**Background**
A builder of small machine tools drives its slides with 25 x 5 ball screws, cut to length and finished by another supplier. It needs the flanged ball screw nut as a separate item, ready to fit. The nut must reach the fitter with its balls in place and go onto the screw without anyone handling loose balls.

**Goals**
- Hold 21.5 kN of thrust at rest, in either direction.
- Run 300 km under a mean thrust of 3 kN.
- Travel at up to 12 m/min.
- Axial play no more than 0.1 mm; idle torque no more than 0.1 N m.
- Keep steel chips and coolant mist out at both ends.
- Stay together through 20 g knocks in transit. Release by hand, without tools.

**Constraints**
- Volume: 4,000 a year. Works cost: 70 euros at most, complete.
- Screw: right hand, lead 5 mm, for 3.5 mm balls on a 25 mm pitch circle; crest 24 mm, root 21.5 mm. The fitting end has a journal of 17 mm diameter, up to 35 mm long. The screw runs in bearings at both ends.
- Housing: 40 H7 bore and flat face to DIN 69051 size 25. Barrel 40 g6; flange 62 mm across, 10 mm thick, with flats 48 mm apart to clear the table.
- Fixing: four M6 cap-head screws, put in from the front, on a 51 mm circle, 30 degrees each side of the flange's long axis.
- The rear end passes through the housing bore.
- Length of the nut over its seals: 55 mm at most.
- Mass as supplied: 400 g at most.
- Lithium grease, from an M6 x 1 nipple or line at the flange's rim, on the long axis.

**Design reasoning**

**1. What the loads ask for**

Two cases size the nut: 21.5 kN at rest, and 300 km at 3 kN. At a lead of 5 mm, 12 m/min is 2,400 rpm. Driving 3 kN at 90% efficiency takes 3,000 x 0.005 / (2π x 0.9) = 2.7 N m.

The permitted play of 0.1 mm allows a single nut with a little clearance. A preloaded pair would need two sets of circuits in 55 mm, and would cost more.

**2. Returning the balls inside a 40 mm barrel**

The ball groove reaches 14.3 mm from the axis and the barrel ends at 20. I compare three returns, leaving 1 mm of steel outside the groove:
- A return tube with 0.5 mm walls is about 4.7 mm across. It reaches 20.0 mm and leaves no barrel outside it.
- A lengthwise hole of 4 mm, with turn-rounds in the end caps, leaves 0.7 mm of barrel. The caps would also have to guide balls.
- A deflector in the bore lifts the balls over the screw's crest, back into the groove one lead behind. It needs only a local pocket.

I take the deflector. Its pocket is blind, 9.3 mm wide, and reaches 16.6 mm from the axis. The barrel stays whole, with 3.4 mm of wall behind the pocket, or 2.9 mm under the grinding relief.

**3. Three circuits**

Each circuit holds 22 balls, with room for about one more. Of these, 18 carry load, so 54 share the thrust. At 45 degrees of contact, each takes 21,500 / 54 / sin 45° = 563 N.

With an estimated dynamic rating of 13.7 kN, life is (13.7 / 3)³ = 95 million turns, or about 475 km. Two circuits would rate about 13.7 x (2/3)^0.86 = 9.7 kN and last about 170 km, which is too short. A fourth, with the returns spaced evenly and the same room kept at both ends, would add 5.4 mm and take the nut to 55.4 mm, over the limit.

The returns stand 120 degrees apart, so the gaps in the three rings of loaded balls balance and thrust makes no net side force. That sets the circuits 5 + 5/3 = 6.67 mm apart.

**4. Getting a ball out of the groove**

The deflector's walls come to 0.15 mm from the screw's crest. That is 0.35 mm past the balls' middle, so they push the ball sideways up the screw's flank. The channel lifts the ball's centre by 1.35 mm, and it crosses the crest with 0.1 mm to spare. A lead-in about 2 mm long at each end of the track takes the load off the ball before it reaches the deflector.

The channel is a curved S with walls of about 0.6 mm, needed 12,000 times a year. Metal injection moulding in 17-4PH stainless steel forms it in one shot, because the channel opens toward the axis, along the mould's pull. Epoxy holds each deflector between the pocket's walls.

**5. A hard groove without thread grinding**

Carburising and quenching would move the groove by more than its 0.02 mm of ball play, so it would have to be thread-ground afterwards. At 4,000 a year and 70 euros I avoid that step. The body is nitriding steel 31CrMoV9, turned from hardened and tempered bar, nitrided, then lapped in the groove. The groove is a Gothic arch of 1.85 mm radius, 0.53 of the ball's diameter. The price of this choice is a dynamic rating that has to be proven.

**6. From the groove to the housing**

The weakest ring of the body lies under the relief, where two pockets overlap. About 530 mm² remains, so 21.5 kN gives 41 MPa. Each M6 screw at 10 N m clamps with about 10 / (0.2 x 0.006) = 8.3 kN, against 21.5 / 4 = 5.4 kN of thrust.

The grease port is tapped M6, 8 mm deep. A 2.5 mm duct leads from it into an empty turn of groove beside the front circuit.

**7. Sealing with little drag**

A plain ring would leave the screw's groove open. Each wiper therefore has a 0.8 mm lip shaped to the groove, 0.15 mm tight. Its thin sleeve stands 0.35 mm clear of the cap and gives with the lip. The wiper is moulded in TPU, for wear and grease. A lug on its foot fits a notch in the body, so the lip goes in only in step with the groove.

An acetal cap clamps the foot with four M1.6 x 8 screws. A right-hand groove reads the same from either end, so one wiper and one cap serve both ends, with one mould each.

**8. Carrying the balls to the screw**

A smooth mandrel of 21.3 mm, 0.2 mm under the screw's root, keeps the balls out in their tracks. Apart from a narrow clip seat and a 0.3 mm chamfer, it holds that size to its rear end, so a ball climbs only 0.1 mm onto the screw. A 19 mm rear end would let the balls drop 1.15 mm further and jam against the screw's end. A socket of 17.25 x 40 mm slips over the journal.

The mandrel is aluminium 6061-T6. Its 14.4 cm³ in steel would add 14.4 x (7.85 - 2.70) = 74 g and bring the set to 409 g.

A wire clip near each end stops it. A turned collar in front would have to overlap the cap's 26.2 mm opening, and so need thicker bar than the 22 mm that now suffices. The clips sit in seats 0.7 mm deep, and the rear one pulls off by its loop.

**Making, at 4,000 sets a year**
- Body: turn with its groove, plunge the lead-ins, mill flats, holes and pockets; tumble, nitride, grind the barrel and the flange's seating face, lap the groove.
- Deflectors: metal injection mould, tumble.
- Caps and wipers: injection mould.
- Mandrel: turn and drill from bar, mill the clip seats.
- Clips: bend from 1.6 mm spring wire, blacken.
- Bought: 66 balls of 3.5 mm, eight M1.6 x 8 pan head screws, one M6 x 6 set screw for the port.

**Assembly**
1. Wash the body and gauge the groove.
2. Bond in the three deflectors from the bore.
3. Grease the tracks and set in the balls, graded to the groove.
4. Push the mandrel in from the rear, tip first. Its ramp lifts the balls.
5. Fit the front wiper, cap and screws, then the rear set.
6. Check play and torque on a master screw, then wind the nut back onto the mandrel.
7. Plug the port, snap on both clips, oil and bag.

**Check against the brief**

| Target | Verdict |
|---|---|
| 21.5 kN at rest | To be tested; with the screw held in line, 563 N a ball and an estimated 3.8 GPa against the usual 4.2; not shown for a screw that tilts, see the first weak spot |
| 300 km at 3 kN | To be tested; about 475 km if the lapped groove equals a ground one |
| 12 m/min | To be tested |
| Play 0.1 mm | To be tested; 2 x 0.02 / sin 45° = 0.06 mm if the screw's groove matches |
| Idle torque 0.1 N m | To be tested; estimated 0.05 |
| Chips and mist | To be tested |
| 20 g knocks, release by hand | To be tested |
| Screw and journal | Met: deflectors 24.3 mm across, over the 24 mm crest; socket 0.25 mm wider and 5 mm deeper than the journal |
| Housing and fixing | Met: barrel 39.98 mm, flange 62 x 10 mm, flats 48 mm, four 6.6 mm holes |
| Rear through the bore | Met: cap 39.5 mm |
| Length 55 mm | Met: 50 mm |
| Mass 400 g | Met: 335 g |
| Grease port | Met: M6 in the rim, on the long axis |
| 70 euros | Not costed; lapping, the shared moulds and the 22 mm bar serve it, but the pieces and the assembly have to be priced before release |

Weak spots, of which the first stays open and I accept the others:
- The circuits lie apart along the axis, which leaves a tilting moment of about 0.85 N m for each kN. A screw free to tilt loads some balls more and can pass the contact limit at high thrust. At 21.5 kN the moment is 18 N m. The load on the worst ball has to be worked out before release, and for that I must ask the buyer for the screw's free length and bearings. If it passes 4.2 GPa, the nut needs a fourth circuit, and shorter end caps and wipers to make room.
- The M6 heads clear the front boss by only 0.25 mm, so washers do not fit.
- The mandrel hands the nut over from its rear end only. Mounting it the other way round needs a separate sleeve.
- The nut does not lock itself, so the machine must brake the slide.

design.py (build123d, millimetres) builds the pieces and their assembly, and ends with product, the parts list, where each made piece names the folder of its shop programs.

FILE: design.py
"""Flanged ball screw nut, 25 x 5, right hand, three circuits, on its transport mandrel."""
from math import asin, atan, cos, degrees, pi, radians, sin, sqrt

from build123d import *

# Each round piece is built along z. In the nut, z = 0 is the flange's front face and x runs along the flats.

# The 25 x 5 ball screw that the nut runs on: its nominal 25 is the balls' pitch circle, and its crest is 24
LEAD, PITCH_D, SCREW_D, BALL_D = 5, 25, 24, 3.5
ROOT_D = PITCH_D - BALL_D

# Nut body. Barrel 40 g6, flange, flats and bolt circle: DIN 69051 size 25. The four holes are its own; the standard has six
BARREL_D, FLANGE_D, FLANGE_T, FLATS, CORNER_R, CHAMFER = 39.98, 62, 10, 48, 2, 0.5
BOLT_CIRCLE, BOLT_D, BOLT_SINK, BOLT_ANGLES = 51, 6.6, 7.2, (30, 150, 210, 330)
FRONT, REAR, BOSS_D, EDGE = 1, -33, 40.5, 0.3
RELIEF_W, RELIEF_D, ROOT_R = 2.5, 39, 0.5  # grinding relief behind the flange
BORE_D, RECESS_D, RECESS_H = 25.6, 31, 2  # bore and wiper seats
ARCH_R, CONTACT, BALL_PLAY = 1.85, 45, 0.02  # Gothic arch of the ball groove
# The groove is turned, nitrided and lapped, in place of carburising and thread grinding
WHEEL_D, PLUNGE_AT, PLUNGE_H = 24, 15, 0.2  # a round-edged wheel, plunged beside each track's end, leaves a lead-in 2 long
PORT_Z, PORT_THREAD, PORT_TAP_H = -FLANGE_T / 2, 6, 8  # M6 grease port in the far rim
PORT_CORE, PORT_CORE_H, PORT_DUCT = 5, 10.5, 2.5  # its drilling into an empty turn of the groove
PLUG_L, PLUG_SUNK, PLUG_KEY = 6, 0.3, 3  # an ISO 4026 screw, set with sealant, shuts the port until a nipple is fitted

# Ball return: a deflector with an S channel for each circuit, a third of a turn apart, so that their gaps balance
CIRCUITS, RETURN_AT, RETURN_SPAN = 3, 30, 66
NEST_R, NEST_CUTTER, NEST_W, BOND = 16.6, 16, 9.3, 0.025  # each is bonded with epoxy between the walls of a blind Woodruff pocket
DEFLECTOR_SPAN, DEFLECTOR_DRAFT = 84, 0.5  # its ends lap over the bore, so that it cannot rock
GATE_FLAT = NEST_R - 0.2  # a flat on its back keeps the gate's scar off the pocket's floor
DEFLECTOR_BORE = SCREW_D + 0.3  # its walls reach past the balls' middle, and steer them up the screw's flank
CHANNEL_R, LIFT, RAMP = 1.85, 1.35, 0.4  # the balls rise by LIFT within the first RAMP of the channel
BALLS_PER_CIRCUIT, BALL_PITCH = 22, 3.55  # room for about one more ball stays free

# End caps and their M1.6 x 8 screws (ISO 7045), set with thread locker
CAP_D, CAP_H, STEP_D, STEP_H, LEDGE, CAP_ROUND, DRAFT = 39.5, 5, 30.5, 8, 0.5, 0.4, 1
POCKET_CIRCLE, POCKET_W, POCKET_H, POCKET_SPAN = 33.6, 2.6, 3.2, 66  # cored from behind
SCREW_CIRCLE, SCREWS, SCREW_AT, SCREW_HOLE = 35, 4, 75, 1.9
THREAD_D, SCREW_L, HEAD_D, HEAD_H = 1.6, 8, 3.2, 1.3
TAP_H, CORE_D, CORE_H = 4, 1.25, 5

# Wiper: a sleeve, wide enough to pass the screw, whose lip follows the screw's groove; 80 Shore A, drawn unsqueezed
NOSE_D, LIP_T, LIP_GRIP, SLIT_W, SLIT_AT = 25.5, 0.8, 0.15, 0.6, 30
SLEEVE_D, SLEEVE_BORE, SLEEVE_ROOM = 27, 24.4, 0.35  # the sleeve stands free in the cap, so that it gives with the lip
FOOT_BORE, WIPER_PLAY, BEAD_D, BEAD_W, SQUEEZE = 25, 0.05, 29.4, 0.6, 0.3  # the cap squeezes only a bead on the foot
LUG_D, LUG_H, LUG_AT = 3, RECESS_H - ROOT_R, 30  # a lug in a notch of the seat keeps the lip in step with the groove

# Transport mandrel: 0.2 under the screw's root, with a slimmer tip
# The rear end keeps the full diameter, as a slimmer one would let the balls drop and jam against the screw
MANDREL_D, TIP_D, MANDREL_FRONT, MANDREL_REAR = ROOT_D - 0.2, 19, 12.5, -56.5
TIP_RAMP = 4  # lifts the balls as the mandrel goes in
SOCKET_D, SOCKET_H = 17.25, 40  # slips over the screw's 17 journal (BF 17)
SEAT_H, SEAT_W, SEAT_CUTTER = 0.7, 1.7, 16  # a seat under each clip's jaws, too deep for the wire to cam out

# Wire clips; each is (place along the mandrel, direction of its loop, diameter of the mandrel there)
WIRE_D, LOOP_R, LOOP_AT, KNEE_R, CLIP_GRIP = 1.6, 5.4, 12.5, 2.4, 0.1
WRAP_END, LEG_ANGLE, LEG_L = 114, 156, 7
FRONT_CLIP, REAR_CLIP = (10.7, 12, TIP_D), (-48, 7, MANDREL_D)

MIDDLE = (FRONT + REAR) / 2
RETURNS = [(RETURN_AT + 360 * k / CIRCUITS, MIDDLE + k * (LEAD + LEAD / CIRCUITS)) for k in (-1, 0, 1)]  # (direction, z)
ARCH_SHIFT = (ARCH_R - (BALL_D + BALL_PLAY) / 2) * sin(radians(CONTACT))


def polar(radius, angle, z=0):
    return Vector(radius * cos(radians(angle)), radius * sin(radians(angle)), z)


def groove_angle(z):
    """The direction in which the ball groove lies at z."""
    return (RETURN_AT + 180 + 360 * (z - MIDDLE) / LEAD) % 360


def arch(offset):
    """The Gothic arch about a ball's centre: its depth so far to the side, and likewise its half width at that depth."""
    return sqrt(ARCH_R**2 - (abs(offset) + ARCH_SHIFT) ** 2) - ARCH_SHIFT


def ball_centre(angle):
    """A circuit's centre line, by the angle from the middle of its deflector: the helix, and the S back over the screw's crest."""
    t = min(max(angle / RETURN_SPAN + 0.5, 0), 1)
    up = min(t, 1 - t, RAMP) / RAMP
    back = t**3 * (10 - 15 * t + 6 * t**2)
    return polar(PITCH_D / 2 + LIFT * up**2 * (3 - 2 * up), angle, LEAD * (angle / 360 + 0.5 - back))


def clip_half(diameter):
    """Half a clip, from the top of its loop: (straight, then bend, radius)."""
    wrap = (diameter + WIRE_D) / 2 - SEAT_H - CLIP_GRIP
    start = degrees(asin((LOOP_R + KNEE_R) / (wrap + KNEE_R)))
    return [(0, 90, LOOP_R), (LOOP_AT - (wrap + KNEE_R) * cos(radians(start)), start - 90, KNEE_R),
            (0, WRAP_END - start, wrap), (0, LEG_ANGLE - WRAP_END - 90, KNEE_R)]


def deflector_places():
    return [Pos(0, 0, z) * Rot(0, 0, angle) for angle, z in RETURNS]


def wheel_places():
    """The wheel at each lead-in, tilted by the lead angle. Its edge has the channel's radius, so that track and channel meet without a step."""
    offset, tilt = (PITCH_D - WHEEL_D) / 2 + CHANNEL_R + PLUNGE_H, degrees(atan(LEAD / (pi * PITCH_D)))
    wheel = Rot(0, 0, PLUNGE_AT) * Pos(offset, 0, LEAD * (PLUNGE_AT / 360 - 0.5)) * Rot(tilt, 0, 0)
    return [place * Rot(flip, 0, 0) * wheel for place in deflector_places() for flip in (0, 180)]


def wiper_places():
    """Front and rear, each turned so that its lip continues the groove."""
    lip = STEP_H - LIP_T / 2
    return [Pos(0, 0, z) * Rot(0, 0, groove_angle(z + out)) * Rot(flip, 0, 0) for z, out, flip in ((FRONT, lip, 0), (REAR, -lip, 180))]


def deflector_back():
    """The section of bore and pocket, less the bond line."""
    with BuildSketch() as section:
        Circle(BORE_D / 2 - BOND)
        with Locations((NEST_R - NEST_CUTTER / 2, 0)):
            Circle(NEST_CUTTER / 2 - BOND)
    return section.sketch


def groove_turn():
    """One turn of the ball groove, from z = 0."""
    r, reach = PITCH_D / 2, arch(0)
    with BuildPart() as turn:
        with BuildSketch(Plane.XZ):
            with BuildLine():
                RadiusArc((r, -reach), (r + reach, 0), -ARCH_R)
                RadiusArc((r + reach, 0), (r, reach), -ARCH_R)
                Line((r, reach), (r, -reach))
            make_face()
        sweep(path=Edge.make_helix(LEAD, LEAD, r), is_frenet=True)
    return turn.part


def make_nut_body():
    turn = groove_turn()
    with BuildPart() as recess:
        Cylinder(RECESS_D / 2, 2 * RECESS_H)
        fillet(recess.edges().filter_by(GeomType.CIRCLE), ROOT_R)
    with BuildPart() as body:
        # Flange
        with BuildSketch() as outline:
            Circle(FLANGE_D / 2)
            Rectangle(2 * FLANGE_D, FLATS, mode=Mode.INTERSECT)
            corners = outline.vertices().group_by(Axis.Y)
            fillet(corners[0] + corners[-1], CORNER_R)
        extrude(amount=-FLANGE_T)
        chamfer(body.edges().group_by(Axis.Z)[0] + body.edges().group_by(Axis.Z)[-1], CHAMFER)
        with Locations(*[polar(BOLT_CIRCLE / 2, a) for a in BOLT_ANGLES]):
            CounterSinkHole(BOLT_D / 2, BOLT_SINK / 2, FLANGE_T, 90)
        # Boss, barrel and relief
        with BuildSketch(Plane.XZ) as section:
            Polygon((0, REAR), (BARREL_D / 2 - EDGE, REAR), (BARREL_D / 2, REAR + EDGE), (BARREL_D / 2, -FLANGE_T - RELIEF_W),
                    (RELIEF_D / 2, -FLANGE_T - RELIEF_W / 2), (RELIEF_D / 2, -FLANGE_T), (BOSS_D / 2, -FLANGE_T),
                    (BOSS_D / 2, FRONT - EDGE), (BOSS_D / 2 - EDGE, FRONT), (0, FRONT), align=None)
            fillet(section.vertices().sort_by_distance((RELIEF_D / 2, -FLANGE_T))[0], ROOT_R)
        revolve(axis=Axis.Z)
        # Bore; wiper seat and tapped holes at each end
        Hole(BORE_D / 2)
        for end in (Plane.XY.offset(FRONT), Plane((0, 0, REAR), (1, 0, 0), (0, 0, -1))):
            with Locations(end):
                add(recess.part, mode=Mode.SUBTRACT)
                with PolarLocations(SCREW_CIRCLE / 2, SCREWS, SCREW_AT):
                    CounterBoreHole(CORE_D / 2, THREAD_D / 2, TAP_H, CORE_H)
        # Notches for the wipers' lugs
        with Locations(*[place * Pos(polar(RECESS_D / 2, LUG_AT)) for place in wiper_places()]):
            Hole(LUG_D / 2, LUG_H)
        # Ball groove
        for k in range(round((FRONT - REAR) / LEAD)):
            add(Pos(0, 0, REAR + k * LEAD) * Rot(0, 0, groove_angle(REAR)) * turn, mode=Mode.SUBTRACT)
        # Pockets for the deflectors, and the lead-ins beside them
        with Locations(*[place * Pos(NEST_R - NEST_CUTTER / 2, 0) for place in deflector_places()]):
            Cylinder(NEST_CUTTER / 2, NEST_W, mode=Mode.SUBTRACT)
        with Locations(*wheel_places()):
            Torus(WHEEL_D / 2 - CHANNEL_R, CHANNEL_R, mode=Mode.SUBTRACT)
        # Grease port
        with Locations(Plane((FLANGE_D / 2, 0, PORT_Z), z_dir=(1, 0, 0))):
            CounterBoreHole(PORT_CORE / 2, PORT_THREAD / 2, PORT_TAP_H, PORT_CORE_H)
            Hole(PORT_DUCT / 2, (FLANGE_D - ROOT_D) / 2)
    return body.part


def return_channel():
    """One S channel: a U that opens toward the nut's axis."""
    with BuildPart() as channel:
        for angle in range(-DEFLECTOR_SPAN // 2 - 6, DEFLECTOR_SPAN // 2 + 7, 3):  # on past both ends of the deflector
            way = (ball_centre(angle + 0.1) - ball_centre(angle - 0.1)).normalized()
            with BuildSketch(Plane(ball_centre(angle), Vector(1, 0, 0) - way * way.X, way)):
                with BuildLine():
                    floor = CenterArc((0, 0), CHANNEL_R, DRAFT - 90, 180 - 2 * DRAFT)
                    Polyline(floor @ 1, floor @ 1 + floor % 1 * CHANNEL_R, floor @ 0 - floor % 0 * CHANNEL_R, floor @ 0)
                make_face()
        loft()
    return channel.part


def make_deflector():
    """x points from the nut's axis out through its middle."""
    back, channel = deflector_back(), return_channel()
    with BuildPart() as deflector:
        with BuildSketch():
            add(back)
            Circle(DEFLECTOR_BORE / 2, mode=Mode.SUBTRACT)
            Polygon((0, 0), polar(2 * NEST_R, -DEFLECTOR_SPAN / 2), polar(2 * NEST_R, DEFLECTOR_SPAN / 2), align=None, mode=Mode.INTERSECT)
        extrude(amount=NEST_W, both=True)
        # Flat, and sides with their draft
        with BuildSketch(Plane.YZ.offset(GATE_FLAT)):
            Rectangle(2 * NEST_R, NEST_W - 2 * BOND)
        extrude(amount=-NEST_R, taper=DEFLECTOR_DRAFT, mode=Mode.INTERSECT)
        add(channel, mode=Mode.SUBTRACT)
    return deflector.part


def make_end_cap():
    lean = sin(radians(DRAFT))
    rim = CAP_D / 2 - lean * CAP_H
    with BuildPart() as cap:
        with BuildSketch(Plane.XZ) as section:
            Polygon((SLEEVE_D / 2 + SLEEVE_ROOM, 0), (CAP_D / 2, 0), (rim, CAP_H - LEDGE), (rim - LEDGE, CAP_H - LEDGE), (rim - LEDGE, CAP_H),
                    (STEP_D / 2, CAP_H), (STEP_D / 2 - lean * (STEP_H - CAP_H), STEP_H), (NOSE_D / 2 + SLEEVE_ROOM, STEP_H), align=None)
            ledge, face, top = [row.sort_by(Axis.X) for row in section.vertices().group_by(Axis.Y)[1:]]
            chamfer([ledge[-1], top[-1]], EDGE)
            fillet(face[0], CAP_ROUND)
        revolve(axis=Axis.Z)
        with BuildSketch():
            with PolarLocations(0, SCREWS, 180 / SCREWS):
                SlotArc(Edge.make_circle(POCKET_CIRCLE / 2, start_angle=-POCKET_SPAN / 2, end_angle=POCKET_SPAN / 2), POCKET_W)
        extrude(amount=POCKET_H, taper=DRAFT, mode=Mode.SUBTRACT)
        fillet(cap.edges(Select.LAST).group_by(Axis.Z)[-1], 2 * CAP_ROUND)
        with PolarLocations(SCREW_CIRCLE / 2, SCREWS):
            Hole(SCREW_HOLE / 2)
    return cap.part


def make_wiper():
    """z = 0 is the nut's end face; the lip reaches deepest into the screw's groove at +x."""
    foot = RECESS_D / 2 - WIPER_PLAY
    crest = arch((PITCH_D - SCREW_D) / 2)
    flank = [polar(PITCH_D / 2 - arch(crest * k / 8) - LIP_GRIP, 360 * crest * k / 8 / LEAD) for k in range(-8, 9)]
    twist = 360 * LIP_T / LEAD
    with BuildSketch() as screw:
        with BuildLine():
            Spline(*flank)
            ThreePointArc(flank[-1], (LIP_GRIP - SCREW_D / 2, 0), flank[0])
        make_face()
    with BuildPart() as wiper:
        with BuildSketch(Plane.XZ):
            Polygon((FOOT_BORE / 2, -RECESS_H), (foot - ROOT_R, -RECESS_H), (foot, -LUG_H), (foot, 0), (SLEEVE_D / 2, 0),
                    (NOSE_D / 2, STEP_H), (0, STEP_H), (0, STEP_H - LIP_T), (SLEEVE_BORE / 2, STEP_H - LIP_T), align=None)
            with Locations((BEAD_D / 2, 0)):
                Rectangle(BEAD_W, 2 * SQUEEZE)
        revolve(axis=Axis.Z)
        with BuildSketch():
            with Locations(polar(RECESS_D / 2, LUG_AT)):
                Circle(LUG_D / 2 - WIPER_PLAY)
        extrude(amount=-LUG_H)
        with Locations(Pos(0, 0, STEP_H - 1.5 * LIP_T) * Rot(0, 0, -twist)):
            add(Solid.extrude_linear_with_rotation(screw.face(), (0, 0, 0), (0, 0, 2 * LIP_T), 2 * twist), mode=Mode.SUBTRACT)
        # The slit lets the lip open and throws dirt off the screw
        with BuildSketch(Plane.XY.offset(STEP_H)):
            with PolarLocations(0, 1, SLIT_AT):
                Rectangle(SLEEVE_BORE / 2 - LIP_GRIP, SLIT_W, align=(Align.MIN, Align.CENTER))
        extrude(amount=-LIP_T, mode=Mode.SUBTRACT)
    return wiper.part


def make_mandrel():
    with BuildPart() as mandrel:
        with BuildSketch(Plane.XZ):
            Polygon((0, MANDREL_REAR + SOCKET_H), (SOCKET_D / 2, MANDREL_REAR + SOCKET_H), (SOCKET_D / 2, MANDREL_REAR), (MANDREL_D / 2, MANDREL_REAR),
                    (MANDREL_D / 2, FRONT), (TIP_D / 2, FRONT + TIP_RAMP), (TIP_D / 2, MANDREL_FRONT), (0, MANDREL_FRONT), align=None)
        revolve(axis=Axis.Z)
        rims = mandrel.edges().filter_by(GeomType.CIRCLE).group_by(Axis.Z)
        chamfer([rims[k].sort_by(SortBy.RADIUS)[-1] for k in (0, -1)], EDGE)
        for z, angle, diameter in (FRONT_CLIP, REAR_CLIP):
            with BuildSketch(Plane.XY.offset(z)):
                SlotArc(Edge.make_circle((diameter + SEAT_CUTTER) / 2 - SEAT_H, start_angle=-WRAP_END, end_angle=WRAP_END), SEAT_CUTTER, rotation=angle)
            extrude(amount=SEAT_W / 2, both=True, mode=Mode.SUBTRACT)
    return mandrel.part


def wire_clip(diameter):
    """The loop lies toward +x."""
    with BuildPart() as clip:
        with BuildLine() as line:
            at, way = Vector(LOOP_AT + LOOP_R, 0), Vector(0, 1)
            for straight, bend, radius in clip_half(diameter):
                if straight:
                    at = Line(at, at + way * straight) @ 1
                arc = JernArc(at, way, radius, bend)
                at, way = arc @ 1, arc % 1
            Line(at, at + way * LEG_L)
            mirror(about=Plane.XZ)
        with BuildSketch(line.wire() ^ 0):
            Circle(WIRE_D / 2)
        sweep(path=line.wire())
    return clip.part


def make_front_clip():
    return wire_clip(TIP_D)


def make_rear_clip():
    return wire_clip(MANDREL_D)


def make_cap_screw():
    with BuildPart() as screw:
        Cylinder(HEAD_D / 2, HEAD_H, align=(Align.CENTER, Align.CENTER, Align.MIN))
        fillet(screw.edges().sort_by(Axis.Z)[-1], 0.75 * HEAD_H)
        Cylinder(THREAD_D / 2, SCREW_L, align=(Align.CENTER, Align.CENTER, Align.MAX))
        with BuildSketch(Plane.XY.offset(HEAD_H)):
            Rectangle(THREAD_D, THREAD_D / 4)
            Rectangle(THREAD_D / 4, THREAD_D)
        extrude(amount=-HEAD_H / 2, mode=Mode.SUBTRACT)
    return screw.part


def make_port_plug():
    with BuildPart() as plug:
        Cylinder(PORT_THREAD / 2, PLUG_L, align=(Align.CENTER, Align.CENTER, Align.MAX))
        chamfer(plug.edges().sort_by(Axis.Z)[0], PORT_THREAD / 10)
        with BuildSketch():
            RegularPolygon(PLUG_KEY / 2, 6, major_radius=False)
        extrude(amount=-0.4 * PLUG_L, mode=Mode.SUBTRACT)
    return plug.part


def make_ball():
    with BuildPart() as ball:
        Sphere(BALL_D / 2)
    return ball.part


if __name__ == "__main__":
    deflector, cap, wiper, screw, ball = make_deflector(), make_end_cap(), make_wiper(), make_cap_screw(), make_ball()
    AXIS = (0, 0, FLATS / 2)
    nut = Plane(AXIS, x_dir=(0, 1, 0), z_dir=(1, 0, 0)).location
    returns = [nut * place for place in deflector_places()]
    front_cap = nut * Pos(0, 0, FRONT) * Rot(0, 0, SCREW_AT)
    rear_cap = nut * Pos(0, 0, REAR) * Rot(180, 0, 0) * Rot(0, 0, SCREW_AT)
    front_clip, rear_clip = [nut * Pos(0, 0, z) * Rot(0, 0, angle) for z, angle, _ in (FRONT_CLIP, REAR_CLIP)]
    screw_places = [end * Pos(polar(SCREW_CIRCLE / 2, 360 * k / SCREWS, CAP_H)) for end in (front_cap, rear_cap) for k in range(SCREWS)]
    circuit = Edge.make_spline([ball_centre(a) for a in range(-180, 180, 5)], periodic=True)
    row = [circuit @ (side * (k - 0.5) * BALL_PITCH / circuit.length % 1) for k in range(BALLS_PER_CIRCUIT // 2, 0, -1) for side in (1, -1)]
    ball_places = [place * Pos(centre) for place in returns for centre in row]

    assembly = Compound(children=[
        nut * make_nut_body(),  # Nut body-1
        *[place * deflector for place in returns],  # Deflector
        *[place * ball for place in ball_places],  # Ball
        *[nut * place * wiper for place in wiper_places()],  # Wiper
        front_cap * cap,  # End cap-1
        rear_cap * cap,  # End cap-2
        *[place * screw for place in screw_places],  # Cap screw
        nut * Pos(FLANGE_D / 2 - PLUG_SUNK, 0, PORT_Z) * Rot(0, 90, 0) * make_port_plug(),  # Port plug-1
        nut * make_mandrel(),  # Mandrel-1
        front_clip * make_front_clip(),  # Front clip-1
        rear_clip * make_rear_clip(),  # Rear clip-1
    ])

    FORE, AFT = [1, 0, 0], [-1, 0, 0]
    FRONT_PULL, REAR_PULL = front_clip.x_axis.direction, rear_clip.x_axis.direction
    UNCLIP = 50
    FEED_BACK, FEED_OUT = FRONT + STEP_H + WIRE_D / 2 - front_clip.position.X, FRONT + STEP_H - MANDREL_REAR + 1
    # Deflectors and balls go in along the bore and then outward; the balls stick in the greased tracks
    deflector_steps = [
        {"put": [f"Deflector-{k + 1}"], "path": [place.x_axis.direction * (DEFLECTOR_BORE / 2 - NEST_R), [FRONT - REAR, 0, 0]]}
        for k, place in enumerate(returns)
    ]
    ball_steps = [
        {"put": [f"Ball-{k + 1}"], "path": [[0, -p.Y / 2, (AXIS[2] - p.Z) / 2], [FRONT - REAR, 0, 0]]}
        for k, p in enumerate(place.position for place in ball_places)
    ]
    loaded = [f"Ball-{k + 1}" for k, p in enumerate(row * CIRCUITS) if p.X < PITCH_D / 2 * cos(radians(RETURN_SPAN / 2))]
    product = {
        "name": "Flanged ball screw nut 25 x 5 on its transport mandrel",
        "yearly": 4000,
        "part_of": "ball screw feed axis",
        # Static rating, shared by the balls that are not in a return; with the screw held in line, 3.8 GPa on its track and 3.5 on the nut's
        "carries": [{"on": loaded, "newtons": 21500, "way": AFT}],
        # In use the flange is bolted to the machine; laid down, the nut tilts back onto its rear cap
        "stands": False,
        "mounted": ["Nut body-1"],
        "pieces": {
            "Nut body": {"folder": "nut_body", "material": "nitriding steel 31CrMoV9", "finish": "steel"},
            "Deflector": {"folder": "deflector", "material": "stainless steel 17-4PH", "finish": "stainless steel"},
            "End cap": {"folder": "end_cap", "material": "acetal (POM)", "finish": "black plastic"},
            "Wiper": {"folder": "wiper", "material": "TPU", "finish": "#55532a plastic"},
            "Mandrel": {"folder": "mandrel", "material": "aluminium 6061-T6", "finish": "aluminium"},
            "Front clip": {"folder": "front_clip", "material": "spring steel", "finish": "blackened steel", "flexible": True},
            "Rear clip": {"folder": "rear_clip", "material": "spring steel", "finish": "blackened steel", "flexible": True},
            "Ball": {"bought": f"BALL {BALL_D}"},
            "Cap screw": {"bought": f"ISO7045 M{THREAD_D}x{SCREW_L}", "finish": "stainless steel"},
            "Port plug": {"bought": f"ISO4026 M{PORT_THREAD}x{PLUG_L}", "finish": "blackened steel"},
        },
        "bodies": {"nut": ["Nut body-1"], "mandrel": ["Mandrel-1", "Front clip-1"], "rear clip": ["Rear clip-1"]},
        "joins": [["Front clip-1", "Mandrel-1", "clamp"], *[[f"Deflector-{k + 1}", "Nut body-1", "glue"] for k in range(CIRCUITS)]],
        "joints": [
            # The smooth mandrel slides and turns on the balls. With the rear clip off, the machine's screw winds in and drives it out
            {"name": "feed", "type": "turn-slide", "on": "nut", "moves": "mandrel", "at": AXIS, "axis": FORE,
             "range": [FEED_BACK, FEED_OUT], "comes_out": True, "after": {"unclip": UNCLIP}},
            # The rear clip springs open as it is pulled off
            {"name": "unclip", "type": "slide", "on": "mandrel", "moves": "rear clip", "at": rear_clip.position, "axis": REAR_PULL,
             "range": [0, UNCLIP], "loose": True, "holds_by": ["Rear clip-1", "Mandrel-1"]},
        ],
        "stops": [{"joint": "feed.slide", "at": FEED_BACK, "between": ["Front clip-1", "End cap-1"]}],
        "order": [
            {"put": ["Nut body-1"]},
            *deflector_steps,
            *ball_steps,
            {"put": ["Mandrel-1"], "from": AFT, "travel": 50},
            {"put": ["Wiper-1"], "from": FORE, "travel": 15},
            {"put": ["End cap-1"], "from": FORE, "travel": 15},
            {"put": [f"Cap screw-{k + 1}" for k in range(SCREWS)], "from": FORE, "travel": 15},
            {"put": ["Wiper-2"], "from": AFT, "travel": 30},
            {"put": ["End cap-2"], "from": AFT, "travel": 30},
            {"put": [f"Cap screw-{SCREWS + k + 1}" for k in range(SCREWS)], "from": AFT, "travel": 30},
            {"put": ["Port plug-1"], "from": [0, 1, 0], "travel": 10},
            {"put": ["Front clip-1"], "from": FRONT_PULL, "travel": UNCLIP},
            {"put": ["Rear clip-1"], "from": REAR_PULL, "travel": UNCLIP},
        ],
        "show": [
            {"move": {"unclip": UNCLIP}, "seconds": 1},
            {"move": {"feed.slide": 7 * LEAD}, "seconds": 2.5, "steady": True},
            {"move": {"feed.slide": 0}, "seconds": 2, "steady": True},
            {"move": {"unclip": 0}, "seconds": 0.7},
        ],
        "spec": {
            "size": [MANDREL_FRONT - MANDREL_REAR, FLANGE_D, FLATS],
            "grams": 335,
            # Barrel, flange, flats and bolt circle are the standard's; the housing is tapped for this nut's own four holes
            "mates": [["Nut body-1", "ball nut 25", [-FLANGE_T, 0, AXIS[2]], FORE], ["Nut body-1", "M6"]],
            "flows": [{"of": "grease", "bar": 0, "in": [PORT_Z, FLANGE_D / 2 - PORT_TAP_H, AXIS[2]], "out": [PORT_Z, PITCH_D / 2, AXIS[2]], "bore": 2}],
        },
    }
